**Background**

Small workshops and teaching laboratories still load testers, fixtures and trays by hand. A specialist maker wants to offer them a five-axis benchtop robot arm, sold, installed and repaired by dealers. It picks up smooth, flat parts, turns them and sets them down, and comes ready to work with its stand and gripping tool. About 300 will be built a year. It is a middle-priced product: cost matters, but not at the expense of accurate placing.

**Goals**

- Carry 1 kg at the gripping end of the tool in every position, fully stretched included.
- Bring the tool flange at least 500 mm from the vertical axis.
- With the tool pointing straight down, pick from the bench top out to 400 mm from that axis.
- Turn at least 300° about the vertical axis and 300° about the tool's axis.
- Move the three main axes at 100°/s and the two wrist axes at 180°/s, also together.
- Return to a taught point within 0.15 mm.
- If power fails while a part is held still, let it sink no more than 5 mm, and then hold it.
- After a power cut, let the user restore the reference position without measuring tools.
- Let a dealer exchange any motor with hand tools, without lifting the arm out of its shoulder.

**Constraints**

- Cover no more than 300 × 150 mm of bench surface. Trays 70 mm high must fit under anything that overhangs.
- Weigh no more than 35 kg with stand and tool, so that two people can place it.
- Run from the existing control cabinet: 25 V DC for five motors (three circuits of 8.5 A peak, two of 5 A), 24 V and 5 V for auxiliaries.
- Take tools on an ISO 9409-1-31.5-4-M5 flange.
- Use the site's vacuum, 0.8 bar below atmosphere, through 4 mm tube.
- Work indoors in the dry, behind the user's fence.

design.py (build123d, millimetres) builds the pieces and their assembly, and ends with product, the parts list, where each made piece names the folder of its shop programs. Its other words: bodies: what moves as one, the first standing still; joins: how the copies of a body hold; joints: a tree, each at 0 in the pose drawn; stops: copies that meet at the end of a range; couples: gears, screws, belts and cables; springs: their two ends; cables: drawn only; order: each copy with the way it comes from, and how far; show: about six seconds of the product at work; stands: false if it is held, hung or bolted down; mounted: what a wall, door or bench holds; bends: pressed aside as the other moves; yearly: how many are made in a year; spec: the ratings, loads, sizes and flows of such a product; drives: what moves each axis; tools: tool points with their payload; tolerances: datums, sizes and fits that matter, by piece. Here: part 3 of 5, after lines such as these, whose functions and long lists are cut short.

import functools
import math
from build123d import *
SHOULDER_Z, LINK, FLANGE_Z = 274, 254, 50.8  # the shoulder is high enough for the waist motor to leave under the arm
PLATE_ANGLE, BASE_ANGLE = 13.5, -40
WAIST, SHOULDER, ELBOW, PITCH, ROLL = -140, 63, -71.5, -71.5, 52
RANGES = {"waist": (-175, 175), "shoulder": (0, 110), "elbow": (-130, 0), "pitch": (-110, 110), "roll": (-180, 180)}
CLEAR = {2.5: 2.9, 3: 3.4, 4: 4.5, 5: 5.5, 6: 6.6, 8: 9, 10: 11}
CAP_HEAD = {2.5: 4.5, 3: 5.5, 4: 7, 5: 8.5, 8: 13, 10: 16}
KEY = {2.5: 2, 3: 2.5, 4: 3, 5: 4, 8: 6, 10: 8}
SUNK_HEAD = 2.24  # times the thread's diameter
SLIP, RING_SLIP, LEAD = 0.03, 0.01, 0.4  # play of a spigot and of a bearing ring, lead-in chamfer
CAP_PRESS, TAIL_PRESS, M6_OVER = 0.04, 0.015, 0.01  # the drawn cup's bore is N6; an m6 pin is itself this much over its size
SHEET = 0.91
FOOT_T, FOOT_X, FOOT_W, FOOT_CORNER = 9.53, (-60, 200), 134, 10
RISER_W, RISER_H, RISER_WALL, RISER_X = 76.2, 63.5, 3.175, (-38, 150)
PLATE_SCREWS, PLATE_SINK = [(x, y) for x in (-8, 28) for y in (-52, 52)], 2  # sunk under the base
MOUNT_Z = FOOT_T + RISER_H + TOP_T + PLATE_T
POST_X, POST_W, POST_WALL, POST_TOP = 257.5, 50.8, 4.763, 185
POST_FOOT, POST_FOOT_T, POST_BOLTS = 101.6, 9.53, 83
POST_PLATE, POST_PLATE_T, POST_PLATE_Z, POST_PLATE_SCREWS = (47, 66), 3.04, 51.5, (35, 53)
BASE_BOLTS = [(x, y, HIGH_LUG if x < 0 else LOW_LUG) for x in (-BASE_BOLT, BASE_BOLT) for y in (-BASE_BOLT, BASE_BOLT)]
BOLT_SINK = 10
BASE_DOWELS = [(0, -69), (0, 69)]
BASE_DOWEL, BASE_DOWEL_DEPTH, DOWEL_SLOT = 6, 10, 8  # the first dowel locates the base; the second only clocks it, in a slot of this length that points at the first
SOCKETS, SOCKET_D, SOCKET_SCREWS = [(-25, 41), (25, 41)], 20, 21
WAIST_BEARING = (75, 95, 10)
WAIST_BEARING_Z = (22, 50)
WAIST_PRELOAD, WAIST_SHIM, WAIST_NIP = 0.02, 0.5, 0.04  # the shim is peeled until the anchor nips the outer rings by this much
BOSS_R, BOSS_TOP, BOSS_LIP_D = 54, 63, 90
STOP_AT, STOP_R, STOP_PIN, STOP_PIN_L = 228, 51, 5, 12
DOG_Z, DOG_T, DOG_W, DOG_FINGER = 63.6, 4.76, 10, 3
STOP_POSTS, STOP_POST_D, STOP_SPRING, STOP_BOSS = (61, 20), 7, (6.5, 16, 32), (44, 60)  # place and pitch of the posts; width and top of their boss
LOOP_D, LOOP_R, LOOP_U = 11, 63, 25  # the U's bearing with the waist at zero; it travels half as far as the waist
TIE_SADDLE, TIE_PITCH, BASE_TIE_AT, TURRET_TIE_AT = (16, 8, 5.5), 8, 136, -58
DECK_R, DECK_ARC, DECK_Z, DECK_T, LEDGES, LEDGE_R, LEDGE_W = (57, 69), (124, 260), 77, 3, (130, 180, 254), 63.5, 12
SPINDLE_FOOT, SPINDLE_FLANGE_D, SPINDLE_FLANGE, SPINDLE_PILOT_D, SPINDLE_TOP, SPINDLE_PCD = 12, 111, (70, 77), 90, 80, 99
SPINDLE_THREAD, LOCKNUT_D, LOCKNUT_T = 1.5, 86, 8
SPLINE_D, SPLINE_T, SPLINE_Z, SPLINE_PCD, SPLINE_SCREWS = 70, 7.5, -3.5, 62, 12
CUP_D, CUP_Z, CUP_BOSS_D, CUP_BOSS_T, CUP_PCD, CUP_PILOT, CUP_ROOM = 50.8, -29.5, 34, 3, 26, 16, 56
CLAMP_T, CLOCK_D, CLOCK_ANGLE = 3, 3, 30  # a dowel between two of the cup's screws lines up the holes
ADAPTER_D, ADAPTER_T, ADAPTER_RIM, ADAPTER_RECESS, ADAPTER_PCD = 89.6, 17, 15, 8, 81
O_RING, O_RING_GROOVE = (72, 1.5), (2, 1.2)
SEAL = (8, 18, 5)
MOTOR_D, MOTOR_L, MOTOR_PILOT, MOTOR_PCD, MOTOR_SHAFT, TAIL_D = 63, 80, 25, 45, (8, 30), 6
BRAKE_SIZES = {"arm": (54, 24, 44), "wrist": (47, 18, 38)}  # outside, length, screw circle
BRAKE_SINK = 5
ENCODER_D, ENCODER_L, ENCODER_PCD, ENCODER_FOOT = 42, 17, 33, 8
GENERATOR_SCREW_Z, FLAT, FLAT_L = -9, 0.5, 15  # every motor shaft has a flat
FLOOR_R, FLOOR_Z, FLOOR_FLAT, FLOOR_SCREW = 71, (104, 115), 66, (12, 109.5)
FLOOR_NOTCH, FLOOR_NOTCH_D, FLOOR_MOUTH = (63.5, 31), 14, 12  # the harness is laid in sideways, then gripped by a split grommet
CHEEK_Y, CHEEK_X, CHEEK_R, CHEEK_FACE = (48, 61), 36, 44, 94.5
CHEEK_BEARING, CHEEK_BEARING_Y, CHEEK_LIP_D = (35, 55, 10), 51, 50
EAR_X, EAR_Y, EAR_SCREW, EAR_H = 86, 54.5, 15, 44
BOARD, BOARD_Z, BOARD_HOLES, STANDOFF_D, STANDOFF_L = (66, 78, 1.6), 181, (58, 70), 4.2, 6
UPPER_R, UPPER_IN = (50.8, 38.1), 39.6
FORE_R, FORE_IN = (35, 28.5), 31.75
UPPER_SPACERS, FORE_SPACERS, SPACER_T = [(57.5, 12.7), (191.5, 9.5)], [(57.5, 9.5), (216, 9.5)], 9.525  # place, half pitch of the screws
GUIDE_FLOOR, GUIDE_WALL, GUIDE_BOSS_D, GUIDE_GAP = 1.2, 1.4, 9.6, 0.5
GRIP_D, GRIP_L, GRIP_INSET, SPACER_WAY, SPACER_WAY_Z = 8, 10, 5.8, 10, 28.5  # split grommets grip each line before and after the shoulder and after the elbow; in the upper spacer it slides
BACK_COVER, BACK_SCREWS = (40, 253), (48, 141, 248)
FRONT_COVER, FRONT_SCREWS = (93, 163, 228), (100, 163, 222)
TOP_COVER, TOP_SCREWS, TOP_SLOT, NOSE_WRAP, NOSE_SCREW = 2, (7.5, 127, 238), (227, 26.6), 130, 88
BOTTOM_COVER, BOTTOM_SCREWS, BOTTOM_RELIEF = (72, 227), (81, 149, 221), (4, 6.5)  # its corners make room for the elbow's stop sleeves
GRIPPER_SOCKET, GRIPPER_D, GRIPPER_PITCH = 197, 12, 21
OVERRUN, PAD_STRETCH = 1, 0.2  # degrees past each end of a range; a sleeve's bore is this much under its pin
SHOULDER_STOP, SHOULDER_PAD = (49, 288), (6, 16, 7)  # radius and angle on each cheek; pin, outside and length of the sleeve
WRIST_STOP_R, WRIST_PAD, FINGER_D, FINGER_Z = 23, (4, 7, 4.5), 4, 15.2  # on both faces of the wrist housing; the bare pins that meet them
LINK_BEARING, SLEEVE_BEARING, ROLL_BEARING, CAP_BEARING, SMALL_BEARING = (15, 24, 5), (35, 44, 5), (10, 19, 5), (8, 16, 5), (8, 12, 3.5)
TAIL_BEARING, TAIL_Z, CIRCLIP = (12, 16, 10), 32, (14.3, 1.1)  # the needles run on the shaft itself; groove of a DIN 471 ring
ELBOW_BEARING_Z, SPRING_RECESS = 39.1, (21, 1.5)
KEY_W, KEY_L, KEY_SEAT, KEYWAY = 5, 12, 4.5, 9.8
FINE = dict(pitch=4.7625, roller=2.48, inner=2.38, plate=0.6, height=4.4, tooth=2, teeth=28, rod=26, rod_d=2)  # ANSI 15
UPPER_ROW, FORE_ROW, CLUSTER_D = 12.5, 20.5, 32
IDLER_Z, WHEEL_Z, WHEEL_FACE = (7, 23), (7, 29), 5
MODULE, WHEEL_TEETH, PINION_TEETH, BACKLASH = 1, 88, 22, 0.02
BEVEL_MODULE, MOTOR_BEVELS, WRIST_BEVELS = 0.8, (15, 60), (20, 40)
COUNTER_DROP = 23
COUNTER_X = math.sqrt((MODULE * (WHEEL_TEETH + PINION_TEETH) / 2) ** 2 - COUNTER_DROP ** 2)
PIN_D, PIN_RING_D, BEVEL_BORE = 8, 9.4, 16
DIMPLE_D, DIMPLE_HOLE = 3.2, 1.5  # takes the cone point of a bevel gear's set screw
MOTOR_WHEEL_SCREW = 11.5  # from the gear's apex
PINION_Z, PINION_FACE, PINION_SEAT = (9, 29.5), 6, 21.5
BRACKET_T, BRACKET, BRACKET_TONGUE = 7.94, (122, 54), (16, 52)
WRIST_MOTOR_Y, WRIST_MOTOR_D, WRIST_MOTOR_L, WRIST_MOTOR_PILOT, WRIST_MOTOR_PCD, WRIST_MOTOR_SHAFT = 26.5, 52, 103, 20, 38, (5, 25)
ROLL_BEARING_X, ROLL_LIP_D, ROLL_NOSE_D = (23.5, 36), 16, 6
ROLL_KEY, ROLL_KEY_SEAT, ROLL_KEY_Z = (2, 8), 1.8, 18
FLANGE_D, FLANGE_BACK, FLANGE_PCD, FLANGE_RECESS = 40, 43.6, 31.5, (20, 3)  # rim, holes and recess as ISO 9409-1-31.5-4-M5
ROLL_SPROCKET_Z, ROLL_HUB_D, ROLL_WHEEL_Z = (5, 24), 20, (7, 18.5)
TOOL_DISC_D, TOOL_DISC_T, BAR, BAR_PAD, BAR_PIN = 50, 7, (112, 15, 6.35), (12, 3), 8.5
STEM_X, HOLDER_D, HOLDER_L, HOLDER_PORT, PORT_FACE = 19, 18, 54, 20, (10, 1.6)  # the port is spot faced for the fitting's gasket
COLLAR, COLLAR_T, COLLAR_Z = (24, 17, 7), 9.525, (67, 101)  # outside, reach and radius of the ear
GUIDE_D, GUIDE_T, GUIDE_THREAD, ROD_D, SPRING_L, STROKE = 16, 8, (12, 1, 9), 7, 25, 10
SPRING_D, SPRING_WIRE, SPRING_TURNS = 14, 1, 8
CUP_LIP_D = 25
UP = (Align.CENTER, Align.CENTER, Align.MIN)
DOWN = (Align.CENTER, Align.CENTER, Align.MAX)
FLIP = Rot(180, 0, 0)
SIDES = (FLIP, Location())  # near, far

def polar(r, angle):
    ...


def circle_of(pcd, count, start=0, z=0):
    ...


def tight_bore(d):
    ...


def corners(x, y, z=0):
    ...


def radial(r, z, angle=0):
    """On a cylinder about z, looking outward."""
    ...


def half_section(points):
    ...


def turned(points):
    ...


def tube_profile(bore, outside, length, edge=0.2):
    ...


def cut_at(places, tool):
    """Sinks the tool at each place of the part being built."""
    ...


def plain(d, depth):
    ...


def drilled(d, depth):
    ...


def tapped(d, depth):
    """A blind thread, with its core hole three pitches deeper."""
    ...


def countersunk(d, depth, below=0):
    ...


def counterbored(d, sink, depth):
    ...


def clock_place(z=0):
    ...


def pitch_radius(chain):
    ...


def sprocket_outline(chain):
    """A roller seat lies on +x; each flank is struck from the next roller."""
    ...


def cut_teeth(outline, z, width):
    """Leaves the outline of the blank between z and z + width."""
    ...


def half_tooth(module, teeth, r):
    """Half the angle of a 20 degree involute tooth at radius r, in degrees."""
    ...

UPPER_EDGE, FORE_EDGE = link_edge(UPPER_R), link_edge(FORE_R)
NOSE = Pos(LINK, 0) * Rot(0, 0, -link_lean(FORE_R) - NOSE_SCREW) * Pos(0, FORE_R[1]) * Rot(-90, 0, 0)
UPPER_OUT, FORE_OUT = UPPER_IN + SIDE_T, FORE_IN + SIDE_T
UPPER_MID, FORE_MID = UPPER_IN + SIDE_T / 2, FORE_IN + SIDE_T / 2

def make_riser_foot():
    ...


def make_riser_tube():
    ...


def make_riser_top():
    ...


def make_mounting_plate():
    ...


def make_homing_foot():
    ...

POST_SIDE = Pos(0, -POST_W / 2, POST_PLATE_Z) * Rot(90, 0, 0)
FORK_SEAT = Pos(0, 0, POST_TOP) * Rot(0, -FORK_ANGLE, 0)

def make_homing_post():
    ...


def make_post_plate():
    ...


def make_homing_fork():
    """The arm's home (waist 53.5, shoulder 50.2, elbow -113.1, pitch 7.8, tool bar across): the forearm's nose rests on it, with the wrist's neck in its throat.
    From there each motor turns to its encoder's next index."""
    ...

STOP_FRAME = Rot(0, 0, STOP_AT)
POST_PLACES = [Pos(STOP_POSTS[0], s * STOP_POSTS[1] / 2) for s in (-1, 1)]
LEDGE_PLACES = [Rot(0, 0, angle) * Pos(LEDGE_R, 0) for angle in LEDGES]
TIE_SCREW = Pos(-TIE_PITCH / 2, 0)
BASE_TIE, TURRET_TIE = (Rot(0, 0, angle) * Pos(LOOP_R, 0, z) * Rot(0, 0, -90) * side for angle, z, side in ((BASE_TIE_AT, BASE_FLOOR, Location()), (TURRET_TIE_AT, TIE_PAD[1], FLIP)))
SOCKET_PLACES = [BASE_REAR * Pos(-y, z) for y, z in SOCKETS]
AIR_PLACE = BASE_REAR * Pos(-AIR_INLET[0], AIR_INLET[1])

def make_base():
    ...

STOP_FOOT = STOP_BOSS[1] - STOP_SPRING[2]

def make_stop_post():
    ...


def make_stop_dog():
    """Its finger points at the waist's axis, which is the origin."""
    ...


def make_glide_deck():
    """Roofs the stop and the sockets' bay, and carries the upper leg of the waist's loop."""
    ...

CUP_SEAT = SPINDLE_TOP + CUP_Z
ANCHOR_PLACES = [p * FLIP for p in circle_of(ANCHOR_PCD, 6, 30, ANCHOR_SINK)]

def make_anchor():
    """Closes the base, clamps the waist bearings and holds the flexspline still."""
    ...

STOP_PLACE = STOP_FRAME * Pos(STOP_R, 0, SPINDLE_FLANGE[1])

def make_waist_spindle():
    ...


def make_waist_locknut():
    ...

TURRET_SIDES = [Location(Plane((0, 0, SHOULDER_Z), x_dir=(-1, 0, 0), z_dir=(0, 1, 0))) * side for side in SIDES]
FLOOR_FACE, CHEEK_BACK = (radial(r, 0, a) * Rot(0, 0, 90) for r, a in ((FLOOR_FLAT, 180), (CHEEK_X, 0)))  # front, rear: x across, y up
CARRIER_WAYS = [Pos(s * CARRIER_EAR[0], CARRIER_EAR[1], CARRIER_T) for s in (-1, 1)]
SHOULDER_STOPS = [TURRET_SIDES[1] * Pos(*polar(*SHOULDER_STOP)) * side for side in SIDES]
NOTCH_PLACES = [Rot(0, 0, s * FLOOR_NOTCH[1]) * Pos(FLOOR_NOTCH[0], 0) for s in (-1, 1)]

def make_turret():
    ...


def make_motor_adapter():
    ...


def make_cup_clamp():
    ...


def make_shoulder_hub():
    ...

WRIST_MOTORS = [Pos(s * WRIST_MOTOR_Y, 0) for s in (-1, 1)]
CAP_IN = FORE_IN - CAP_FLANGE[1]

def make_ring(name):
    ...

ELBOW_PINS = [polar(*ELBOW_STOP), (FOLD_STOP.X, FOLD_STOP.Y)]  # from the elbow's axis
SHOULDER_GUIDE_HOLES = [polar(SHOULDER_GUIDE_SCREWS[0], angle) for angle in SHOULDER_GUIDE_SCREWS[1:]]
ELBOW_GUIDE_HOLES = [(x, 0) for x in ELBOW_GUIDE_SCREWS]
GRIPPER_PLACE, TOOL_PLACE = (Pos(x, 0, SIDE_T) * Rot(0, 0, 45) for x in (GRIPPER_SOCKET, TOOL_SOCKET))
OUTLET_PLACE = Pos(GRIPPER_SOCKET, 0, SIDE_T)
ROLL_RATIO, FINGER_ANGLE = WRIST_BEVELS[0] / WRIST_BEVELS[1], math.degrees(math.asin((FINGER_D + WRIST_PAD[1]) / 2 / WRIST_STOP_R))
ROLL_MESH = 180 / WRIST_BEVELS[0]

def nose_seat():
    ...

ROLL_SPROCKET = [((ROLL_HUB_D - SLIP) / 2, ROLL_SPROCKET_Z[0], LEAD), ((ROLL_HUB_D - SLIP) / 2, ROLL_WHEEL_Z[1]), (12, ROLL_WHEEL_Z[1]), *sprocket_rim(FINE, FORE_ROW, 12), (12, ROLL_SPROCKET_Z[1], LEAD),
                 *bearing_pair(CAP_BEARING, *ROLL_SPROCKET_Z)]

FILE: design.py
ROLL_FINGER, FINGER_ROOT = radial(0, FINGER_Z, 180 - ROLL * ROLL_RATIO), 6.6  # it also pins the bevel wheel to the sprocket


def make_roll_sprocket():
    with BuildPart() as part:
        revolve(half_section(ROLL_SPROCKET), Axis.Z)
        cut_at([ROLL_FINGER * Pos(0, 0, ROLL_HUB_D / 2)], plain(tight_bore(FINGER_D), ROLL_HUB_D / 2))
        cut_teeth(sprocket_outline(FINE), FORE_ROW - FINE["tooth"] / 2, FINE["tooth"])
    return part.part


# ================================================================ tool
BAR_Z = FLANGE_Z + TOOL_DISC_T
HOLDER_Z = BAR_Z + BAR[2]
TOOL_DISC = [(0, FLANGE_Z - 2.5), ((FLANGE_RECESS[0] - SLIP) / 2, FLANGE_Z - 2.5, LEAD), ((FLANGE_RECESS[0] - SLIP) / 2, FLANGE_Z), (TOOL_DISC_D / 2, FLANGE_Z, LEAD), (TOOL_DISC_D / 2, BAR_Z, LEAD), (0, BAR_Z)]


def make_tool_disc():
    """Mates with an ISO 9409-1-31.5-4-M5 flange."""
    with BuildPart() as part:
        revolve(half_section(TOOL_DISC), Axis.Z)
        cut_at(circle_of(FLANGE_PCD, 4, 45, BAR_Z), countersunk(5, TOOL_DISC_T))
        cut_at(circle_of(FLANGE_PCD, 1, 90, BAR_Z), plain(5, TOOL_DISC_T))
        cut_at([Pos(0, 0, BAR_Z)], plain(5, TOOL_DISC_T + 2.5))
        cut_at([Pos(BAR_PIN, 0, BAR_Z)], drilled(3, 6))
    return part.part


def make_tool_bar():
    with BuildPart() as part:
        Box(*BAR, align=UP)
        with Locations(*[(s * (BAR[0] - BAR_PAD[0]) / 2, 0, BAR[2]) for s in (-1, 1)]):
            Box(BAR_PAD[0], BAR[1], BAR_PAD[1], align=UP)
        cut_at([Pos(0, 0, BAR[2])], countersunk(5, BAR[2]))
        cut_at([Pos(BAR_PIN, 0, BAR[2])], plain(3.1, BAR[2]))
        cut_at([p * FLIP for p in circle_of(2 * STEM_X, 2)], countersunk(5, BAR[2]))
    return part.part


HOLDER_FLOOR = HOLDER_L - GUIDE_THREAD[2] - 3 - STROKE
HOLDER = [(0, 0), (HOLDER_D / 2, 0, LEAD), (HOLDER_D / 2, HOLDER_L, LEAD), (GUIDE_THREAD[0] / 2, HOLDER_L), (GUIDE_THREAD[0] / 2, HOLDER_L - GUIDE_THREAD[2] - 2), (5.5, HOLDER_L - GUIDE_THREAD[2] - 2), (5.5, HOLDER_FLOOR), (0, HOLDER_FLOOR)]
PORT_PLACE, PORT_THREAD = radial(HOLDER_D / 2 - PORT_FACE[1], HOLDER_PORT, 90), 4.2


def make_stem_holder():
    with BuildPart() as part:
        revolve(half_section(HOLDER), Axis.Z)
        cut_at([FLIP], tapped(5, 7.5))
        cut_at([Pos(0, 0, HOLDER_FLOOR)], drilled(3.5, HOLDER_FLOOR - HOLDER_PORT + 2))
        cut_at([PORT_PLACE * Pos(0, 0, PORT_FACE[1])], plain(*PORT_FACE))
        cut_at([PORT_PLACE], tapped(5, PORT_THREAD))
    return part.part


COLLAR_SCREW = radial(COLLAR[0] / 2, COLLAR_T / 2, 270)


def make_holder_collar():
    """Set on the holder by a screw; the lower one's ear carries the stroke switch."""
    outside, reach, ear = COLLAR
    with BuildPart() as part:
        with BuildSketch() as plan:
            Circle(outside / 2)
            Rectangle(reach + 1, 2 * ear, align=(Align.MIN, Align.CENTER))
            fillet(plan.vertices().filter_by_position(Axis.X, 1, reach + 2), 3.3)
        extrude(amount=COLLAR_T)
        cut_at([Pos(0, 0, COLLAR_T)], plain(HOLDER_D + 0.1, COLLAR_T))
        cut_at([Pos(reach - 3, 0, COLLAR_T)], plain(3, COLLAR_T))
        cut_at([COLLAR_SCREW], plain(3, outside / 2 - HOLDER_D / 2 + 1))
    return part.part


# ================================================================ bought parts
def hex_socket(across, z, depth):
    with BuildSketch(Plane.XY.offset(z)) as sketch:
        RegularPolygon(across / 2, 6, major_radius=False)
    extrude(sketch.sketch, -depth, mode=Mode.SUBTRACT)


def shank(d, length):
    return [(0, -length), (d / 2, -length, min(0.12 * d, 0.6))]


@functools.cache
def cap_screw(d, length):
    with BuildPart() as part:
        revolve(half_section([*shank(d, length), (d / 2, 0), (CAP_HEAD[d] / 2, 0), (CAP_HEAD[d] / 2, d, 0.09 * d), (0, d)]), Axis.Z)
        hex_socket(KEY[d], d, 0.55 * d)
    return part.part


@functools.cache
def sunk_screw(d, length):
    head = SUNK_HEAD * d
    with BuildPart() as part:
        revolve(half_section([*shank(d, length), (d / 2, (d - head) / 2), (head / 2, 0), (0, 0)]), Axis.Z)
        hex_socket(round(1.25 * d) / 2, 0, 0.44 * d)
    return part.part


@functools.cache
def button_screw(d, length):
    with BuildPart() as part:
        revolve(half_section([*shank(d, length), (d / 2, 0), (0.95 * d, 0), (0.95 * d, 0.09 * d), (0.75 * d, 0.36 * d), (0.42 * d, 0.55 * d), (0, 0.55 * d)]), Axis.Z)
        hex_socket(round(1.25 * d) / 2, 0.55 * d, 0.33 * d)
    return part.part


@functools.cache
def pan_screw(d, length):
    head, high = {2.5: (5, 2.1), 3: (5.6, 2.4)}[d]
    with BuildPart() as part:
        revolve(half_section([*shank(d, length), (d / 2, 0), (head / 2, 0), (head / 2, high, 0.45 * high), (0, high)]), Axis.Z)
        with Locations(Pos(0, 0, high), Pos(0, 0, high) * Rot(0, 0, 90)):
            Box(d, d / 4, high / 2, align=DOWN, mode=Mode.SUBTRACT)
    return part.part


@functools.cache
def set_screw(d, length):
    with BuildPart() as part:
        revolve(half_section([*shank(d, length), (d / 2, 0), (0, 0)]), Axis.Z)
        hex_socket(d / 2, 0, d / 2)
    return part.part


CONE_TIP = 0.75


@functools.cache
def cone_screw(length):
    with BuildPart() as part:
        revolve(half_section([(0, -length), (CONE_TIP / 2, -length), (1.5, 1.5 - CONE_TIP / 2 - length), (1.5, 0), (0, 0)]), Axis.Z)
        hex_socket(1.5, 0, 1.5)
    return part.part


@functools.cache
def dowel(d, length):
    return turned([(0, 0), (d / 2, 0, 0.1 * d), (d / 2, length, 0.1 * d), (0, length)])


@functools.cache
def sleeve(bore, outside, length):
    return turned([(bore / 2, 0), (outside / 2, 0), (outside / 2, length), (bore / 2, length)])


def stop_pad(pin, outside, length):
    return sleeve(pin - PAD_STRETCH, outside, length)


@functools.cache
def inner_ring(bearing):
    bore, outside, width = bearing
    land = bore / 2 + 0.16 * (outside - bore)
    return turned([(bore / 2, 0, 0.2), (land, 0), (land, width), (bore / 2, width, 0.2)])


@functools.cache
def outer_ring(bearing):
    """With its balls and shields."""
    bore, outside, width = bearing
    shield, land = bore / 2 + 0.17 * (outside - bore), outside / 2 - 0.15 * (outside - bore)
    return turned([(shield, 0.3), (land, 0.3), (land, 0), (outside / 2, 0, 0.2), (outside / 2, width, 0.2), (land, width), (land, width - 0.3), (shield, width - 0.3)])


def make_key():
    with BuildPart() as part:
        with Locations((KEY_SEAT, 0, 0)):
            Box(KEY_W, KEY_W, KEY_L, align=(Align.MIN, Align.CENTER, Align.CENTER))
    return part.part


def make_roll_key():
    with BuildPart() as part:
        extrude(nose_seat(), ROLL_KEY[0])
    return part.part


def make_circlip():
    with BuildPart() as part:
        with BuildSketch():
            with Locations((-0.4, 0)):
                Circle(9)
            with Locations((8.4, -2.2), (8.4, 2.2)):
                Circle(1.8)
                Circle(0.85, mode=Mode.SUBTRACT)
            Circle(CIRCLIP[0] / 2, mode=Mode.SUBTRACT)
            Rectangle(11, 1.2, align=(Align.MIN, Align.CENTER), mode=Mode.SUBTRACT)
        extrude(amount=1)
    return part.part

def make_wave_spring(shaft, width, strip, room, turns=1):
    """Three waves a turn, crest to crest, and 2 higher when free than its room; drawn 0.3 into the face that it presses on."""
    rise = (room + 0.3 - strip / 2) / turns
    steps, middle, swing = 8, (shaft + width) / 2 + 0.3, (rise - strip / 2) / 2
    sections = [Plane(Rot(0, 0, 120 * k / steps) * Pos(middle, 0, strip / 2 + swing * (1 + math.cos(math.tau * k / steps))) * Rot(90, 0, 0)) * Rectangle(width, strip) for k in range(steps + 1)]
    wave = loft(sections, ruled=True)
    with BuildPart() as part:
        for turn in range(turns):
            with Locations((0, 0, turn * rise)), PolarLocations(0, 3, 60 * turn):
                add(wave)
    return part.part


def make_o_ring():
    with BuildPart() as part:
        Torus((O_RING[0] + O_RING[1]) / 2, O_RING[1] / 2)
    return part.part


def make_circular_spline():
    with BuildPart() as part:
        with Locations((0, 0, SPLINE_Z)):
            add(turned(tube_profile(CUP_D + 0.6, SPLINE_D, SPLINE_T, 0.3)))
        cut_at(circle_of(SPLINE_PCD, SPLINE_SCREWS, 0, SPLINE_Z + SPLINE_T), plain(CLEAR[3], SPLINE_T))
    return part.part


def make_flexspline():
    r, boss, floor, lip = CUP_D / 2, CUP_BOSS_D / 2, CUP_Z + 1.2, SPLINE_Z + SPLINE_T - 0.5
    with BuildPart() as part:
        revolve(half_section([(CUP_PILOT / 2, CUP_Z), (boss, CUP_Z), (boss, floor), (r, floor, 0.8), (r, SPLINE_Z - 1), (r + 0.2, SPLINE_Z - 1), (r + 0.2, lip), (r - 0.6, lip),
                              (r - 0.6, floor + 0.6, 0.5), (boss, floor + 0.6), (boss, CUP_Z + CUP_BOSS_T), (CUP_PILOT / 2, CUP_Z + CUP_BOSS_T)]), Axis.Z)
        cut_at(circle_of(CUP_PCD, 6, 0, CUP_Z + CUP_BOSS_T), plain(CLEAR[4], CUP_BOSS_T))
        cut_at([clock_place(CUP_Z + CUP_BOSS_T)], plain(CLOCK_D + 0.1, CUP_BOSS_T))
    return part.part


GENERATOR_SCREW = radial(10, GENERATOR_SCREW_Z)


def make_wave_generator():
    r, bore, top, end = CUP_D / 2 - 0.7, MOTOR_SHAFT[0] / 2, SPLINE_Z + SPLINE_T - 0.5, ADAPTER_T - MOTOR_SHAFT[1]
    with BuildPart() as part:
        revolve(half_section([(bore, end), (10, end, LEAD), (10, SPLINE_Z), (r, SPLINE_Z, LEAD), (r, top, LEAD), (19, top), (19, top - 1), (10, top - 1), (10, top + 1.5), (bore, top + 1.5)]), Axis.Z)
        cut_at([GENERATOR_SCREW], plain(3, 7))
    return part.part


OUTLET_Z = (26, 36)
MOTOR_FACES = {  # outside, length, pilot, shaft, front and rear screws (circle, count, start, size, depth)
    "arm": (MOTOR_D, MOTOR_L, MOTOR_PILOT, MOTOR_SHAFT, (MOTOR_PCD, 4, 45, 4, 8.5), (BRAKE_SIZES["arm"][2], 3, 60, 3, 7)),
    "waist": (MOTOR_D, MOTOR_L, MOTOR_PILOT, MOTOR_SHAFT, (MOTOR_PCD, 4, 45, 4, 8.5), (ENCODER_PCD, 2, 90, 2.5, 5)),
    "wrist": (WRIST_MOTOR_D, WRIST_MOTOR_L, WRIST_MOTOR_PILOT, WRIST_MOTOR_SHAFT, (WRIST_MOTOR_PCD, 2, 0, 4, 9), (BRAKE_SIZES["wrist"][2], 3, 60, 3, 8)),
}


def make_motor_case(kind):
    """End bells, magnets and brushes; the leads leave on -x."""
    d, length, pilot, shaft, front, rear = MOTOR_FACES[kind]
    bore, room = shaft[0] / 2 + 0.05, 0.35 * d
    with BuildPart() as part:
        revolve(half_section([(bore, -2), ((pilot - SLIP) / 2, -2, 0.3), ((pilot - SLIP) / 2, 0), (d / 2, 0, 0.8), (d / 2, 10), (d / 2 - 0.4, 10), (d / 2 - 0.4, length - 12), (d / 2, length - 12), (d / 2, length, 0.8),
                              (TAIL_D / 2 + 0.05, length), (TAIL_D / 2 + 0.05, length - 8), (room, length - 8), (room, 10), (bore, 10)]), Axis.Z)
        with Locations((-d / 2 - 2, 0, OUTLET_Z[0])):
            Box(8, 8, OUTLET_Z[1] - OUTLET_Z[0], align=UP)
        cut_at([p * FLIP for p in circle_of(*front[:3])], plain(*front[3:]))
        cut_at(circle_of(*rear[:3], length), plain(*rear[3:]))
    return part.part


def flat_of(d, z, length):
    """What a flat on +x takes off a shaft."""
    return Solid.make_box(2 * FLAT, d, length, Plane((d / 2 - FLAT, -d / 2, z)))


def make_armature(kind):
    d, length, _, (shaft_d, shaft_l), *_ = MOTOR_FACES[kind]
    stack, tail = 0.35 * d - 0.5, length + 12 + (BRAKE_SIZES[kind][1] if kind in BRAKE_SIZES else 0)
    with BuildPart() as part:
        revolve(half_section([(0, -shaft_l), (shaft_d / 2, -shaft_l, LEAD), (shaft_d / 2, 10.2), (7, 10.2), (7, 14), (stack, 14, 3), (stack, length - 24, 3), (10, length - 24), (10, length - 8.2),
                              (TAIL_D / 2, length - 8.2), (TAIL_D / 2, tail, LEAD), (0, tail)]), Axis.Z)
        add(flat_of(shaft_d, -shaft_l, FLAT_L), mode=Mode.SUBTRACT)
        if kind in BRAKE_SIZES:
            add(flat_of(TAIL_D, length + 0.5, tail - length), mode=Mode.SUBTRACT)
    return part.part


def brake_screws(kind):
    _, length, pcd = BRAKE_SIZES[kind]
    return circle_of(pcd, 3, 60, length - BRAKE_SINK)


def make_brake_body(kind):
    d, length, pcd = BRAKE_SIZES[kind]
    with BuildPart() as part:
        revolve(half_section([(6.5, 0), (d / 2, 0, LEAD), (d / 2, length, 0.8), (4, length), (4, 11), (6.5, 11), (6.5, 6.2), (pcd / 2 - 4, 6.2), (pcd / 2 - 4, 2), (6.5, 2)]), Axis.Z)
        cut_at([p * Pos(0, 0, BRAKE_SINK) for p in brake_screws(kind)], counterbored(3, BRAKE_SINK, length))
        cut_at(circle_of(ENCODER_PCD, 2, 90, length), plain(2.5, 5))
    return part.part


def make_brake_disc(kind):
    """Its D-bore slides on the flat of the motor's tail."""
    r = BRAKE_SIZES[kind][2] / 2 - 4.5
    with BuildPart() as part:
        revolve(half_section([(TAIL_D / 2, 0.5), (6, 0.5), (6, 2.1), (r, 2.1), (r, 6.1), (6, 6.1), (6, 10), (TAIL_D / 2, 10)]), Axis.Z)
        add(flat_of(TAIL_D, 0.5, 9.5))
    return part.part


def make_encoder_body():
    with BuildPart() as part:
        revolve(half_section([(3.1, 0), (ENCODER_D / 2, 0), (ENCODER_D / 2, ENCODER_L, 1), (0, ENCODER_L), (0, 13), (13, 13), (13, 4), (3.1, 4)]), Axis.Z)
        cut_at(circle_of(ENCODER_PCD, 2, 90, ENCODER_L), counterbored(2.5, ENCODER_L - ENCODER_FOOT, ENCODER_L))
    return part.part


def make_encoder_disc():
    return turned([(TAIL_D / 2, 4.2), (4.5, 4.2), (4.5, 8), (12.5, 8), (12.5, 8.6), (4.5, 8.6), (4.5, 11.5), (TAIL_D / 2, 11.5)])


BEVELS = {  # teeth, its mate's teeth, face, bore, front, hub, end, set screw; all from the apex
    "Motor bevel pinion": (*MOTOR_BEVELS, 7, WRIST_MOTOR_SHAFT[0], 17.4, 11, 33, 29.5),
    "Motor bevel wheel": (*MOTOR_BEVELS[::-1], 7, BEVEL_BORE, WRIST_MOTOR_Y - PINION_SEAT, 26, WRIST_MOTOR_Y - PINION_Z[0], MOTOR_WHEEL_SCREW),
    "Roll bevel pinion": (*WRIST_BEVELS, 4.5, ROLL_NOSE_D, 12.3, 12, ROLL_BEARING_X[0], None),
    "Roll bevel wheel": (*WRIST_BEVELS[::-1], 4.5, ROLL_HUB_D, ROLL_WHEEL_Z[0], 26, ROLL_WHEEL_Z[1], None),
}


def bevel_screw(name):
    return radial(BEVELS[name][5] / 2, BEVELS[name][7])


def make_bevel(name):
    """A stock straight bevel gear; a gap lies on +x."""
    teeth, mate, face, bore, front, hub, end, screw = BEVELS[name]
    m, cone = BEVEL_MODULE, math.atan2(teeth, mate)
    r, z, k = m * teeth / 2, m * mate / 2, 1 - face / (m / 2 * math.hypot(teeth, mate))
    on_back = lambda up, f=1: (f * (r + up * math.cos(cone)), f * (z - up * math.sin(cone)))
    back, virtual = on_back(-2 * m), r / math.cos(cone)
    neck = back[1] + 1.3 * (hub / 2 > back[0])
    flank = []
    for up in (-1.6 * m, -0.4 * m, 0.25 * m, 0.85 * m):
        half = math.radians(half_tooth(m, 2 * virtual / m, virtual + max(up, -m)))
        x, height = on_back((virtual + up) * math.cos(half) - virtual)
        flank.append(Vector(x, (virtual + up) * math.sin(half), height))
    section = [*flank, *(Vector(p.X, -p.Y, p.Z) for p in flank[::-1])]
    tooth = Solid.make_loft([Wire.make_polygon([p * f for p in section]) for f in (k + 0.01, 0.995)], ruled=True)
    with BuildPart() as part:
        revolve(half_section([(bore / 2, front), (on_back(-1.2 * m, k)[0] - 0.3, front), on_back(-1.2 * m, k), on_back(-1.2 * m), back, *[(back[0], neck)] * (neck > back[1]), (hub / 2, neck), (hub / 2, end, 0.3), (bore / 2, end)]), Axis.Z)
        if screw:
            cut_at([bevel_screw(name)], plain(3, (hub - bore) / 2 + 1))
        elif teeth < mate:
            with Locations(Rot(0, 0, ROLL - ROLL_MESH)):
                Box(ROLL_KEY_SEAT + ROLL_KEY[0] + 0.2, ROLL_KEY[0], end, align=(Align.MIN, Align.CENTER, Align.MIN), mode=Mode.SUBTRACT)
        else:
            cut_at([ROLL_FINGER * Pos(0, 0, hub / 2)], plain(tight_bore(FINGER_D), hub / 2))
        with PolarLocations(0, teeth, 180 / teeth):
            add(tooth)
    return part.part


def make_chain(chain, first, second, wound):
    """Two lengths of roller chain, joined by rods with turnbuckles. first, second: the angle of a roller seat on each sprocket;
    wound: how far the sprockets stand from the middle of their travel, where the turnbuckles are midway."""
    r, step, pitch, nut_l = pitch_radius(chain), 360 / chain["teeth"], chain["pitch"], 9
    half, plate = chain["inner"] / 2, chain["plate"]
    lengths = []
    for phase, turn in ((first, Location()), (second + 180, Pos(LINK, 0) * Rot(0, 0, 180))):
        seated = [Vector(polar(r, a)) for n in range(chain["teeth"]) if 90 <= (a := phase % step + n * step) <= 270]
        runs = []
        for last, y in ((seated[0], r), (seated[-1], -r)):
            x = last.X + math.sqrt(pitch ** 2 - (y - last.Y) ** 2)
            runs.append([Vector(x + n * pitch, y) for n in range(int(((LINK - chain["rod"]) / 2 - y * math.radians(wound) - x) / pitch) + 1)])
        lengths.append([(turn * Pos(p)).position for p in runs[0][::-1] + seated + runs[1]])
    with BuildPart() as part:
        pieces = []
        for pins in lengths:
            pieces += [Solid.make_cylinder(chain["roller"] / 2, 2 * half + 4 * plate + 0.8, Plane((p.X, p.Y, -half - 2 * plate - 0.4))) for p in pins]
            links = chain_plates(chain)
            for n, (a, b) in enumerate(zip(pins, pins[1:])):
                place = Pos((a + b) / 2) * Rot(0, 0, math.degrees(math.atan2(b.Y - a.Y, b.X - a.X)))
                pieces += [place * side * Pos(0, 0, half + n % 2 * plate) * links[n % 2] for side in SIDES]
        for a, b in ((lengths[0][0], lengths[1][-1]), (lengths[0][-1], lengths[1][0])):
            run, middle = b.X - a.X, Pos((a + b) / 2) * Rot(0, 90, 0)
            nut, rod = min(chain["height"] / 2 + 0.3, 4), chain["rod_d"] / 2
            pieces.append(middle * turned([(0, -run / 2), (rod, -run / 2), (rod, -nut_l), (nut, -nut_l, 0.6), (nut, nut_l, 0.6), (rod, nut_l), (rod, run / 2), (0, run / 2)]))
        add(pieces)
    return part.part


def chain_plates(chain):
    """An inner and an outer link plate."""
    plates = []
    for narrower in (0, 0.7):
        with BuildPart() as plate:
            with BuildSketch():
                SlotCenterToCenter(chain["pitch"], chain["height"] - narrower)
            extrude(amount=chain["plate"] - 0.04)
        plates.append(plate.part)
    return plates


SOCKET_FLANGE, SOCKET_DEPTH = 2.5, 8.5


def make_socket(key, pin_d, *pin_rings):
    """key: its angle; pin_rings: circle and count."""
    with BuildPart() as part:
        with BuildSketch():
            RectangleRounded(SOCKET_SCREWS + 7, SOCKET_SCREWS + 7, 3)
        extrude(amount=SOCKET_FLANGE)
        revolve(half_section([(0, -SOCKET_DEPTH), (SOCKET_D / 2, -SOCKET_DEPTH, 1), (SOCKET_D / 2, 0), (SOCKET_D / 2 + 1, 0), (SOCKET_D / 2 + 1, 13, 0.8), (8.5, 13), (8.5, 4), (0, 4)]), Axis.Z)
        with Locations(Rot(0, 0, key) * Pos(0, 8.5, 4)):
            Box(2, 2, 8, align=UP)
        with Locations(*[p for ring in pin_rings for p in circle_of(*ring, 0, 4)]):
            Cylinder(pin_d / 2, 6, align=UP)
        cut_at(corners(SOCKET_SCREWS, SOCKET_SCREWS, SOCKET_FLANGE), plain(CLEAR[3], SOCKET_FLANGE))
    return part.part


GRIPPER_FLANGE, GRIPPER_DEPTH = 1.5, 11


def make_gripper_socket():
    with BuildPart() as part:
        with BuildSketch():
            Circle(8.2)
            SlotCenterToCenter(GRIPPER_PITCH, 5.4)
        extrude(amount=GRIPPER_FLANGE)
        revolve(half_section([(0, -GRIPPER_DEPTH), (GRIPPER_D / 2, -GRIPPER_DEPTH, 0.8), (GRIPPER_D / 2, 0), (7.2, 0), (7.2, 4, 0.5), (5.5, 4), (5.5, 2), (0, 2)]), Axis.Z)
        cut_at(circle_of(GRIPPER_PITCH, 2, 0, GRIPPER_FLANGE), plain(CLEAR[2.5], GRIPPER_FLANGE))
    return part.part


PLUG_END = 26


def make_tool_plug():
    """A push-pull plug; its nose stands in the socket."""
    return turned([(0, 2), (5.5, 2, 0.4), (5.5, 4), (7.2, 4, 0.5), (7.2, 13, 0.5), (6, 13), (6, 19), (3.5, PLUG_END), (0, PLUG_END)])


def push_in(thread, depth, across, length, bore):
    with BuildPart() as part:
        revolve(half_section([(bore / 2, -depth), (thread / 2, -depth, 0.4), (thread / 2, 0), (across / 2 - 1, 0), (across / 2 - 1, length - 4), (across / 2 - 2.2, length - 4), (across / 2 - 2.2, length - 2),
                              (across / 2 - 0.8, length - 2), (across / 2 - 0.8, length, 0.4), (bore / 2, length)]), Axis.Z)
        with BuildSketch():
            RegularPolygon(across / 2, 6, major_radius=False)
            Circle(bore / 2, mode=Mode.SUBTRACT)
        extrude(amount=4)
    return part.part


UNION = (10, 7.5, 13, 22, 2.6)  # thread, its length, across flats, length, bore
ELBOW_STUD, ELBOW_D, ELBOW_OUT, ELBOW_LEG, ELBOW_BORE = (5, 4), 9, 12.5, 18, 2.5


def make_tool_fitting():
    """Swivel elbow: the stud is along z, the tube leaves along x."""
    (d, depth), r = ELBOW_STUD, ELBOW_D / 2
    leg = Plane.YZ * Pos(0, ELBOW_OUT, 0)
    with BuildPart() as part:
        revolve(half_section([(0, -depth), (d / 2, -depth, 0.4), (d / 2, 0), (r - 1, 0), (r - 1, ELBOW_OUT), (0, ELBOW_OUT)]), Axis.Z)
        with BuildSketch():
            RegularPolygon(r - 0.5, 6, major_radius=False)
        extrude(amount=3.5)
        with Locations(leg):
            add(turned([(0, -r), (r, -r, 2), (r, ELBOW_LEG - 4), (r - 1.3, ELBOW_LEG - 4), (r - 1.3, ELBOW_LEG - 2), (r, ELBOW_LEG - 2), (r, ELBOW_LEG, 0.4), (0, ELBOW_LEG)]))
            with Locations((0, 0, -ELBOW_BORE)):
                Cylinder(ELBOW_BORE / 2, ELBOW_LEG + ELBOW_BORE, align=UP, mode=Mode.SUBTRACT)
        with Locations((0, 0, -depth)):
            Cylinder(ELBOW_BORE / 2 - 0.05, depth + ELBOW_OUT, align=UP, mode=Mode.SUBTRACT)
    return part.part


def make_tube_clip():
    with BuildPart() as part:
        with Locations((-6.5, 0, 4), (6.5, 0, 4)):
            Cylinder(3.9, 6.5, rotation=(0, 90, 0))
        Box(19, 6, 2, align=UP)
        with Locations((0, 0, 4.4)):
            Cylinder(2, 20, rotation=(0, 90, 0), mode=Mode.SUBTRACT)
        cut_at([Pos(0, 0, 2)], plain(CLEAR[2.5], 2))
    return part.part


def make_cable_bush():
    """Two barbed fingers snap behind the spacer."""
    r, half, nose, finger = SPACER_WAY / 2, SPACER_T / 2, 1.6, 3
    with BuildPart() as part:
        revolve(half_section([(r - 0.5, -half - nose), (r + 0.35, -half - 0.3), (r + 0.35, -half), (r - 0.5, -half)]), Axis.Z)
        Box(finger, 3 * r, 4 * half, mode=Mode.INTERSECT)
        revolve(half_section([(r - 0.8, -half - nose), (r - 0.4, -half - nose), (r, -half), (r, half), (r + 1, half), (r + 1, half + 0.8), (r - 0.8, half + 0.8, 0.5)]), Axis.Z)
        with Locations(*[(s * (finger / 2 + 0.25), 0, -half - nose) for s in (-1, 1)]):
            Box(0.7, 3 * r, 9, align=UP, mode=Mode.SUBTRACT)
    return part.part


POWER_D, HARNESS_D, TUBE_D, LEAD_D, GROMMET_H, GROMMET_WAYS = 8, 6, 4, 3, 12.2, (-2.7, 3.6)


def make_grommet(hole, length, *ways):
    """Drawn squeezed, as it sits; the flange takes the pull of the line. ways: place and size."""
    r, top = hole / 2, length + 1.5
    with BuildPart() as part:
        revolve(half_section([(0, 0), (r, 0, 0.5), (r, length), (r + 1.5, length), (r + 1.5, top, 0.5), (0, top)]), Axis.Z)
        for x, d in ways:
            cut_at([Pos(x, 0, top)], plain(d, top))
    return part.part


def make_loop_tie():
    """A screw-down saddle with its cable tie; the harness runs along x."""
    length, width, height = TIE_SADDLE
    with BuildPart() as part:
        Box(length, width, height, align=UP)
        with BuildSketch(Plane.YZ.offset(TIE_PITCH / 2)):
            with Locations((0, height + LOOP_D / 2)):
                Circle(LOOP_D / 2 + 1)
                Circle(LOOP_D / 2, mode=Mode.SUBTRACT)
        extrude(amount=1.8, both=True)
        cut_at([TIE_SCREW * Pos(0, 0, height)], countersunk(3, height))
    return part.part


Y_HALF, Y_PORT = 12, 4.4


def make_y_union():
    """The inlet is on -z."""
    with BuildPart() as part:
        with BuildSketch(Plane.XY.offset(-2)):
            SlotCenterToCenter(2 * Y_PORT, 8.4)
        extrude(amount=Y_HALF)
        Cylinder(4.2, Y_HALF - 2, align=DOWN)
        for place in (Pos(-Y_PORT, 0), Pos(Y_PORT, 0), FLIP):
            add(place * turned([(0, Y_HALF - 2), (3, Y_HALF - 2), (3, Y_HALF - 1), (3.9, Y_HALF - 1), (3.9, Y_HALF), (0, Y_HALF)]))
            cut_at([place * Pos(0, 0, Y_HALF)], plain(ELBOW_BORE, Y_HALF + 0.5))
        Box(2 * Y_PORT + 3, 3, 2, mode=Mode.SUBTRACT)
    return part.part


def make_plunger_guide():
    d, _, length = GUIDE_THREAD
    return turned([(ROD_D / 2 + 0.03, -length), (d / 2, -length, 0.6), (d / 2, 0), (GUIDE_D / 2, 0), (GUIDE_D / 2, GUIDE_T, LEAD), (ROD_D / 2 + 0.03, GUIDE_T)])


ROD_SEAT, ROD_END = GUIDE_T + SPRING_L, GUIDE_T + SPRING_L + 12


def make_plunger_rod():
    top = -GUIDE_THREAD[2]
    return turned([(1.25, top - 3), (5, top - 3), (5, top), (ROD_D / 2, top), (ROD_D / 2, ROD_SEAT), (8, ROD_SEAT), (8, ROD_SEAT + 3.5, LEAD), (6.5, ROD_SEAT + 3.5), (6.5, ROD_SEAT + 5.5), (7.5, ROD_SEAT + 5.5),
                   (7.5, ROD_END, 1.5), (2.5, ROD_END), (2.5, ROD_END - 6.5), (1.25, ROD_END - 6.5)])


def make_stem_spring():
    """Free length 34; closed ends, ground flat."""
    r, end = (SPRING_D - SPRING_WIRE) / 2, 1.1 * SPRING_WIRE
    with BuildPart() as part:
        with BuildLine() as path:
            Helix((SPRING_L - end) / SPRING_TURNS, SPRING_L - end, r, center=(0, 0, end / 2))
        with BuildSketch(Plane(path.line @ 0, z_dir=path.line % 0)):
            Circle(SPRING_WIRE / 2)
        sweep(is_frenet=True)
        for z in (0, SPRING_L - end):
            with Locations((0, 0, z)):
                Cylinder(SPRING_D / 2 + 0.1, end, align=UP)
                Cylinder(r - SPRING_WIRE / 2 - 0.1, end, align=UP, mode=Mode.SUBTRACT)
    return part.part


CUP_NECK, CUP_H, CUP_BARB = 15, 7.8, (6, 1.5, 3.3)  # the barb's diameter, back and tip; it sits in a groove of the cup


def make_cup_fitting():
    d, back, tip = CUP_BARB
    return turned([(1.25, -5), (2.5, -5, LEAD), (2.5, 0), (4.5, 0), (4.5, 5), (6, 6.5), (6, CUP_NECK - 2.5), (4, CUP_NECK), (2.2, CUP_NECK),
                   (2.2, CUP_NECK + back), (d / 2, CUP_NECK + back), (2.15, CUP_NECK + tip), (1.25, CUP_NECK + tip)])


def make_suction_cup():
    d, back, tip = CUP_BARB
    return turned([(2.15, 0), (4.2, 0), (4.2, 3), (CUP_LIP_D / 2, CUP_H - 0.6), (CUP_LIP_D / 2 - 0.6, CUP_H), (2.15, 4.2), (2.15, tip), (d / 2, back), (2.15, back)])


SWITCH_H = 15


def make_stroke_switch():
    with BuildPart() as part:
        with Locations((0.3, 0)):
            Box(9.6, 12, SWITCH_H, align=UP)
        chamfer(part.edges().filter_by(Axis.Y).group_by(Axis.X)[-1], 1)
        cut_at([Pos(0, 0, SWITCH_H)], plain(CLEAR[3], SWITCH_H))
    return part.part


# ================================================================ places
GROUND = Rot(0, 0, PLATE_ANGLE)
TURRET = Pos(0, 0, MOUNT_Z)
PLATE, BASE = TURRET * GROUND, TURRET * Rot(0, 0, BASE_ANGLE)
POST = PLATE * Pos(POST_X, 0)
HEAD = TURRET * Pos(0, 0, SHOULDER_Z)
AXIS_2 = TURRET * TURRET_SIDES[1]
UPPER = AXIS_2 * Rot(0, 0, SHOULDER)
FORE = UPPER * Pos(LINK, 0) * Rot(0, 0, ELBOW)
AXIS_4 = FORE * Pos(LINK, 0)
WRIST = AXIS_4 * Rot(0, 0, PITCH)
TOOL = WRIST * Rot(0, 90, 0) * Rot(0, 0, ROLL)
MESH = 180 + math.degrees(math.atan2(COUNTER_DROP, COUNTER_X))
COUNTER = AXIS_2 * Pos(-COUNTER_X, -COUNTER_DROP)
REAR_PLATE = HEAD * Location(Plane((EAR_X, 0, -COUNTER_DROP), x_dir=(0, 1, 0), z_dir=(1, 0, 0)))
FRONT_FACE, REAR_FACE = TURRET * FLOOR_FACE, TURRET * CHEEK_BACK
BOARD_PLACE = REAR_FACE * Pos(0, BOARD_Z, STANDOFF_L)

# Waist, shoulder (near side) and elbow (far side): the motor's half and the cup of each gear.
DRIVES = [TURRET * Pos(0, 0, SPINDLE_TOP), *(AXIS_2 * side * Pos(0, 0, CHEEK_FACE) for side in SIDES)]
CUPS = [BASE * Pos(0, 0, SPINDLE_TOP), *(UPPER * side * Pos(0, 0, CHEEK_FACE) for side in SIDES)]
MOTORS = [drive * Pos(0, 0, ADAPTER_T) for drive in DRIVES]
BRAKES = [motor * Pos(0, 0, MOTOR_L) for motor in MOTORS[1:]]
# Roll (near side) and pitch (far side).
SMALL_MOTORS = [REAR_PLATE * m * Pos(0, 0, BRACKET_T) * Rot(0, 0, 90) for m in WRIST_MOTORS]
SPUR_RATIO, BEVEL_RATIO, PINION_TURN = WHEEL_TEETH / PINION_TEETH, MOTOR_BEVELS[1] / MOTOR_BEVELS[0], MESH + 180 / PINION_TEETH
PINIONS = COUNTER * Rot(0, 0, 180 + PINION_TURN)
SMALL_ROTORS = [motor * Rot(0, 0, s * (BEVEL_RATIO * PINION_TURN - 90)) for motor, s in zip(SMALL_MOTORS, (-1, 1))]
SMALL_BRAKES = [motor * Pos(0, 0, WRIST_MOTOR_L) for motor in SMALL_MOTORS]
ENCODERS = [MOTORS[0] * Pos(0, 0, MOTOR_L), *(b * Pos(0, 0, BRAKE_SIZES[kind][1]) for kind, brakes in (("arm", BRAKES), ("wrist", SMALL_BRAKES)) for b in brakes)]
BEVEL_PLACES = {
    "Motor bevel pinion": [rotor * Pos(0, 0, COUNTER_X - EAR_X - BRACKET_T) for rotor in SMALL_ROTORS],
    "Motor bevel wheel": [PINIONS * side * Pos(0, 0, WRIST_MOTOR_Y) * FLIP for side in SIDES],
    "Roll bevel pinion": [WRIST * Rot(0, 90, 0) * Rot(0, 0, ROLL_MESH)],
    "Roll bevel wheel": [WRIST * FLIP],
}


def both(frame, *heights):
    """Near side first."""
    return [frame * side * Pos(0, 0, z) for side in SIDES for z in heights]


BEARINGS = {
    "Waist bearing": (WAIST_BEARING, [TURRET * Pos(0, 0, z) for z in WAIST_BEARING_Z]),
    "Cheek bearing": (CHEEK_BEARING, both(AXIS_2, CHEEK_BEARING_Y)),
    "Sleeve bearing": (SLEEVE_BEARING, [UPPER * Pos(0, 0, UPPER_IN)]),
    "Wheel bearing": (LINK_BEARING, both(UPPER, WHEEL_Z[0], WHEEL_Z[1] - LINK_BEARING[2])),
    "Counter bearing": (SMALL_BEARING, both(COUNTER, PINION_Z[0], PINION_Z[1] - SMALL_BEARING[2])),
    "Elbow bearing": (LINK_BEARING, both(FORE, ELBOW_BEARING_Z)),
    "Idler bearing": (LINK_BEARING, both(FORE, IDLER_Z[0], IDLER_Z[1] - LINK_BEARING[2])),
    "Pitch bearing": (CAP_BEARING, both(AXIS_4, CAP_IN)),
    "Sprocket bearing": (CAP_BEARING, both(WRIST, ROLL_SPROCKET_Z[0], ROLL_SPROCKET_Z[1] - CAP_BEARING[2])[:2]),
    "Roll bearing": (ROLL_BEARING, [TOOL * Pos(0, 0, x) for x in ROLL_BEARING_X]),
}
COVERS = {"Back cover": (UPPER * UPPER_EDGE, BACK_SCREWS, UPPER_MID), "Front cover": (UPPER * FLIP * UPPER_EDGE, FRONT_SCREWS, UPPER_MID), "Bottom cover": (FORE * FLIP * FORE_EDGE, BOTTOM_SCREWS, FORE_MID)}
TOP = FORE * FORE_EDGE
CLIPS = [TOP * Pos(x, -FORE_MID, SHEET) for x in TOP_SCREWS[1:]]
TOP_PLACES = [TOP * Pos(x, FORE_MID) for x in TOP_SCREWS] + [TOP * Pos(TOP_SCREWS[0], -FORE_MID)] + [FORE * NOSE * Pos(0, s * FORE_MID) for s in (-1, 1)]
ACROSS = Rot(0, 90, 0)
BUSHES = [UPPER * Pos(UPPER_SPACERS[1][0], 0, s * SPACER_WAY_Z) * ACROSS for s in (-1, 1)]
LEAD_GRIPS, TUBE_GRIPS = ([REAR_FACE * ear, *(link * Pos(x + SPACER_T / 2, 0, s * (half - GRIP_INSET)) * ACROSS for link, x, half in ((UPPER, UPPER_SPACERS[0][0], UPPER_IN), (FORE, FORE_SPACERS[0][0], FORE_IN)))]
                          for s, ear in zip((-1, 1), CARRIER_WAYS))
SHOULDER_GUIDES, ELBOW_GUIDES = [UPPER * Rot(0, 180, 0), UPPER], both(FORE, 0)
GUIDE_SCREWS = [guide * Pos(x, y, plate - GUIDE_WALL) * FLIP
                for guides, plate, holes in ((SHOULDER_GUIDES, UPPER_IN, SHOULDER_GUIDE_HOLES), (ELBOW_GUIDES, FORE_IN, ELBOW_GUIDE_HOLES)) for guide in guides for x, y in holes]
HOLDERS = [TOOL * Rot(0, 0, a) * Pos(STEM_X, 0, HOLDER_Z) for a in (0, 180)]
STEMS = [holder * Pos(0, 0, HOLDER_L) for holder in HOLDERS]
COLLARS = [holder * Pos(0, 0, z - HOLDER_Z) * Rot(0, 0, a) for holder in HOLDERS for z, a in zip(COLLAR_Z, (-70, 0))]
SWITCHES = [collar * Pos(COLLAR[1] - 3, 0) * FLIP for collar in COLLARS[1::2]]
NEAR_FORE, FAR_FORE = both(FORE, FORE_IN)
SOCKETS_ON_ARM = [NEAR_FORE * GRIPPER_PLACE, FAR_FORE * TOOL_PLACE]
ELBOW_STOPS = [p for x, y in ELBOW_PINS for p in both(UPPER * Pos(LINK + x, y), UPPER_IN)]
LOOP_TIES = [BASE * BASE_TIE, TURRET * TURRET_TIE]
GROMMETS = [TURRET * p * Pos(0, 0, FLOOR_Z[0]) for p in NOTCH_PLACES]
Y_PLACE = Pos(AXIS_4.position) * Location(Plane((14, -25, -221), x_dir=(1, 4, 0), z_dir=(4, -1, 4.5)))
# The roll chains travel furthest: 400 degrees in the forearm and 530 in the upper arm, or 197 of the 218 mm of chain in each run. The end stops leave 2 mm more.
ELBOW_WOUND = ELBOW - sum(RANGES["elbow"]) / 2
WRIST_WOUND = PITCH + ROLL * ROLL_RATIO


def inner_rings(name):
    bearing, places = BEARINGS[name]
    return [place * inner_ring(bearing) for place in places]


def outer_rings(name):
    bearing, places = BEARINGS[name]
    return [place * outer_ring(bearing) for place in places]


def at(places, piece):
    return [place * piece for place in places]


def cone_screws(dimples, length):
    return [place * Pos(0, 0, length - (DIMPLE_D - CONE_TIP) / 2) * cone_screw(length) for place in dimples]


if __name__ == "__main__":
    assembly = Compound(children=[
        GROUND * make_riser_foot(),  # Riser foot-1
        GROUND * Pos(0, 0, FOOT_T + RISER_H / 2) * make_riser_tube(),  # Riser tube-1
        GROUND * Pos(0, 0, FOOT_T + RISER_H) * make_riser_top(),  # Riser top-1
        PLATE * make_mounting_plate(),  # Mounting plate-1
        *at([PLATE * Pos(x, y, -PLATE_SINK) for x, y in PLATE_SCREWS], sunk_screw(8, 25)),  # Plate screw
        POST * make_homing_foot(),  # Homing foot-1
        POST * make_homing_post(),  # Homing post-1
        POST * FORK_SEAT * make_homing_fork(),  # Homing fork-1
        POST * POST_SIDE * make_post_plate(),  # Post plate-1
        *at([POST * POST_SIDE * p for p in corners(*POST_PLATE_SCREWS, POST_PLATE_T)], button_screw(4, 8)),  # Post plate screw
        *at([POST * p for p in corners(POST_BOLTS, POST_BOLTS, POST_FOOT_T)], sleeve(8.4, 16, 1.6)),  # Post washer
        *at([POST * p for p in corners(POST_BOLTS, POST_BOLTS, POST_FOOT_T + 1.6)], cap_screw(8, 25)),  # Post bolt
        BASE * make_base(),  # Base-1
        *at([BASE * Pos(x, y, -11.5) for x, y in BASE_DOWELS], dowel(BASE_DOWEL, 20)),  # Base dowel
        *at([BASE * Pos(x, y, z - BOLT_SINK) for x, y, z in BASE_BOLTS if x < 0], cap_screw(10, 90)),  # Rear base bolt
        *at([BASE * Pos(x, y, z - BOLT_SINK) for x, y, z in BASE_BOLTS if x > 0], cap_screw(10, 55)),  # Front base bolt

        BASE * SOCKET_PLACES[0] * make_socket(90, 0.8, (12.5, 14), (6, 6)),  # Signal socket-1
        BASE * SOCKET_PLACES[1] * make_socket(0, 1.2, (11, 9), (4.5, 3)),  # Power socket-1
        *at([BASE * s * p for s in SOCKET_PLACES for p in corners(SOCKET_SCREWS, SOCKET_SCREWS, SOCKET_FLANGE)], button_screw(3, 8)),  # Socket screw
        *at([BASE * AIR_PLACE, FAR_FORE * OUTLET_PLACE], push_in(*UNION)),  # Air union
        *at([BASE * STOP_FRAME * p * Pos(0, 0, STOP_FOOT) for p in POST_PLACES], sleeve(*STOP_SPRING)),  # Stop spring
        *at([BASE * STOP_FRAME * p for p in POST_PLACES], make_stop_post()),  # Stop post
        BASE * STOP_FRAME * Pos(0, 0, DOG_Z) * make_stop_dog(),  # Stop dog-1
        BASE * Pos(0, 0, DECK_Z) * make_glide_deck(),  # Glide deck-1
        *at([BASE * p * Pos(0, 0, DECK_Z + DECK_T) for p in LEDGE_PLACES], sunk_screw(3, 8)),  # Deck screw
        *at(LOOP_TIES, make_loop_tie()),  # Loop tie
        *at([p * TIE_SCREW * Pos(0, 0, TIE_SADDLE[2]) for p in LOOP_TIES], sunk_screw(3, 12)),  # Tie screw
        TURRET * STOP_PLACE * FLIP * dowel(STOP_PIN + M6_OVER, STOP_PIN_L),  # Stop pin-1
        BASE * make_anchor(),  # Anchor-1
        BASE * clock_place(CUP_SEAT - 6.5) * dowel(CLOCK_D, 12),  # Anchor dowel-1
        TURRET * Pos(0, 0, WAIST_BEARING_Z[0] - WAIST_SHIM) * sleeve(BOSS_LIP_D, WAIST_BEARING[1] - 0.2, WAIST_SHIM),  # Waist shim-1
        *at([BASE * p for p in ANCHOR_PLACES], sunk_screw(5, 16)),  # Anchor screw
        *inner_rings("Waist bearing"),  # Waist bearing inner
        *outer_rings("Waist bearing"),  # Waist bearing outer
        TURRET * Pos(0, 0, WAIST_BEARING_Z[0] + WAIST_BEARING[2]) * make_ring("Waist spacer"),  # Waist spacer-1
        TURRET * Pos(0, 0, WAIST_BEARING_Z[0] + WAIST_BEARING[2]) * make_ring("Spindle spacer"),  # Spindle spacer-1
        TURRET * make_waist_spindle(),  # Waist spindle-1
        TURRET * Pos(0, 0, WAIST_BEARING_Z[0] - LOCKNUT_T) * make_waist_locknut(),  # Waist locknut-1
        *at([TURRET * p * FLIP for p in circle_of(SPINDLE_PCD, 6, 30, SPINDLE_FLANGE[0])], sunk_screw(4, 16)),  # Spindle screw
        TURRET * make_turret(),  # Turret-1
        GROMMETS[0] * make_grommet(FLOOR_NOTCH_D, GROMMET_H, (0, POWER_D)),  # Power grommet-1
        GROMMETS[1] * make_grommet(FLOOR_NOTCH_D, GROMMET_H, *zip(GROMMET_WAYS, (HARNESS_D, TUBE_D))),  # Harness grommet-1
        *at([TURRET * p * Pos(0, 0, UPPER_IN + 0.4) for p in SHOULDER_STOPS], dowel(SHOULDER_PAD[0] + M6_OVER, 20)),  # Shoulder stop pin
        *at([TURRET * p * Pos(0, 0, UPPER_IN + 0.4) for p in SHOULDER_STOPS], stop_pad(*SHOULDER_PAD)),  # Shoulder stop pad
        *at(CUPS, make_flexspline()),  # Flexspline
        *at([cup * Pos(0, 0, CUP_Z + CUP_BOSS_T) for cup in CUPS], make_cup_clamp()),  # Cup clamp
        *at([CUPS[0] * p for p in circle_of(CUP_PCD, 6, 0, CUP_Z + CUP_BOSS_T + CLAMP_T)], cap_screw(4, 16)),  # Cup screw
        *at([cup * p for cup in CUPS[1:] for p in circle_of(CUP_PCD, 6, 0, CUP_Z + CUP_BOSS_T + CLAMP_T)], cap_screw(4, 40)),  # Hub screw
        *at(DRIVES, make_circular_spline()),  # Circular spline
        *at([d * p for d in DRIVES for p in circle_of(SPLINE_PCD, SPLINE_SCREWS, 0, SPLINE_Z + SPLINE_T)], cap_screw(3, 16)),  # Spline screw
        *at([d * Pos(0, 0, O_RING_GROOVE[1] / 2) for d in DRIVES], make_o_ring()),  # O-ring
        *at(DRIVES, make_wave_generator()),  # Wave generator
        *at([d * GENERATOR_SCREW * Pos(0, 0, -FLAT) for d in DRIVES], set_screw(3, 6)),  # Generator screw
        *at(DRIVES, make_motor_adapter()),  # Motor adapter
        *at([d * Pos(0, 0, ADAPTER_T - 2.5 - SEAL[2]) for d in DRIVES], sleeve(*SEAL)),  # Shaft seal
        *at([d * p for d in DRIVES for p in circle_of(ADAPTER_PCD, 4, 45, ADAPTER_RIM)], cap_screw(3, 20)),  # Adapter screw
        *at([d * p * FLIP for d in DRIVES for p in circle_of(MOTOR_PCD, 4, 45, ADAPTER_RECESS)], sunk_screw(4, 16)),  # Motor screw
        MOTORS[0] * make_motor_case("waist"),  # Waist motor case-1
        MOTORS[0] * make_armature("waist"),  # Waist armature-1
        *at(MOTORS[1:], make_motor_case("arm")),  # Arm motor case
        *at(MOTORS[1:], make_armature("arm")),  # Arm armature
        *at(BRAKES, make_brake_body("arm")),  # Brake body
        *at(BRAKES, make_brake_disc("arm")),  # Brake disc
        *at([b * p for b in BRAKES for p in brake_screws("arm")], cap_screw(3, 25)),  # Brake screw
        *at(SMALL_BRAKES, make_brake_body("wrist")),  # Wrist brake body
        *at([rotor * Pos(0, 0, WRIST_MOTOR_L) for rotor in SMALL_ROTORS], make_brake_disc("wrist")),  # Wrist brake disc
        *at([b * p for b in SMALL_BRAKES for p in brake_screws("wrist")], cap_screw(3, 20)),  # Wrist brake screw
        *at(ENCODERS, make_encoder_body()),  # Encoder body
        *at(ENCODERS, make_encoder_disc()),  # Encoder disc
        *at([e * p for e in ENCODERS for p in circle_of(ENCODER_PCD, 2, 90, ENCODER_FOOT)], cap_screw(2.5, 12)),  # Encoder screw
        *inner_rings("Cheek bearing"),  # Cheek bearing inner
        *outer_rings("Cheek bearing"),  # Cheek bearing outer
        *at(both(UPPER, 0), make_shoulder_hub()),  # Shoulder hub
        *at([p * clock_place(UPPER_OUT - 5) for p in both(UPPER, 0)], dowel(CLOCK_D, 30)),  # Hub dowel
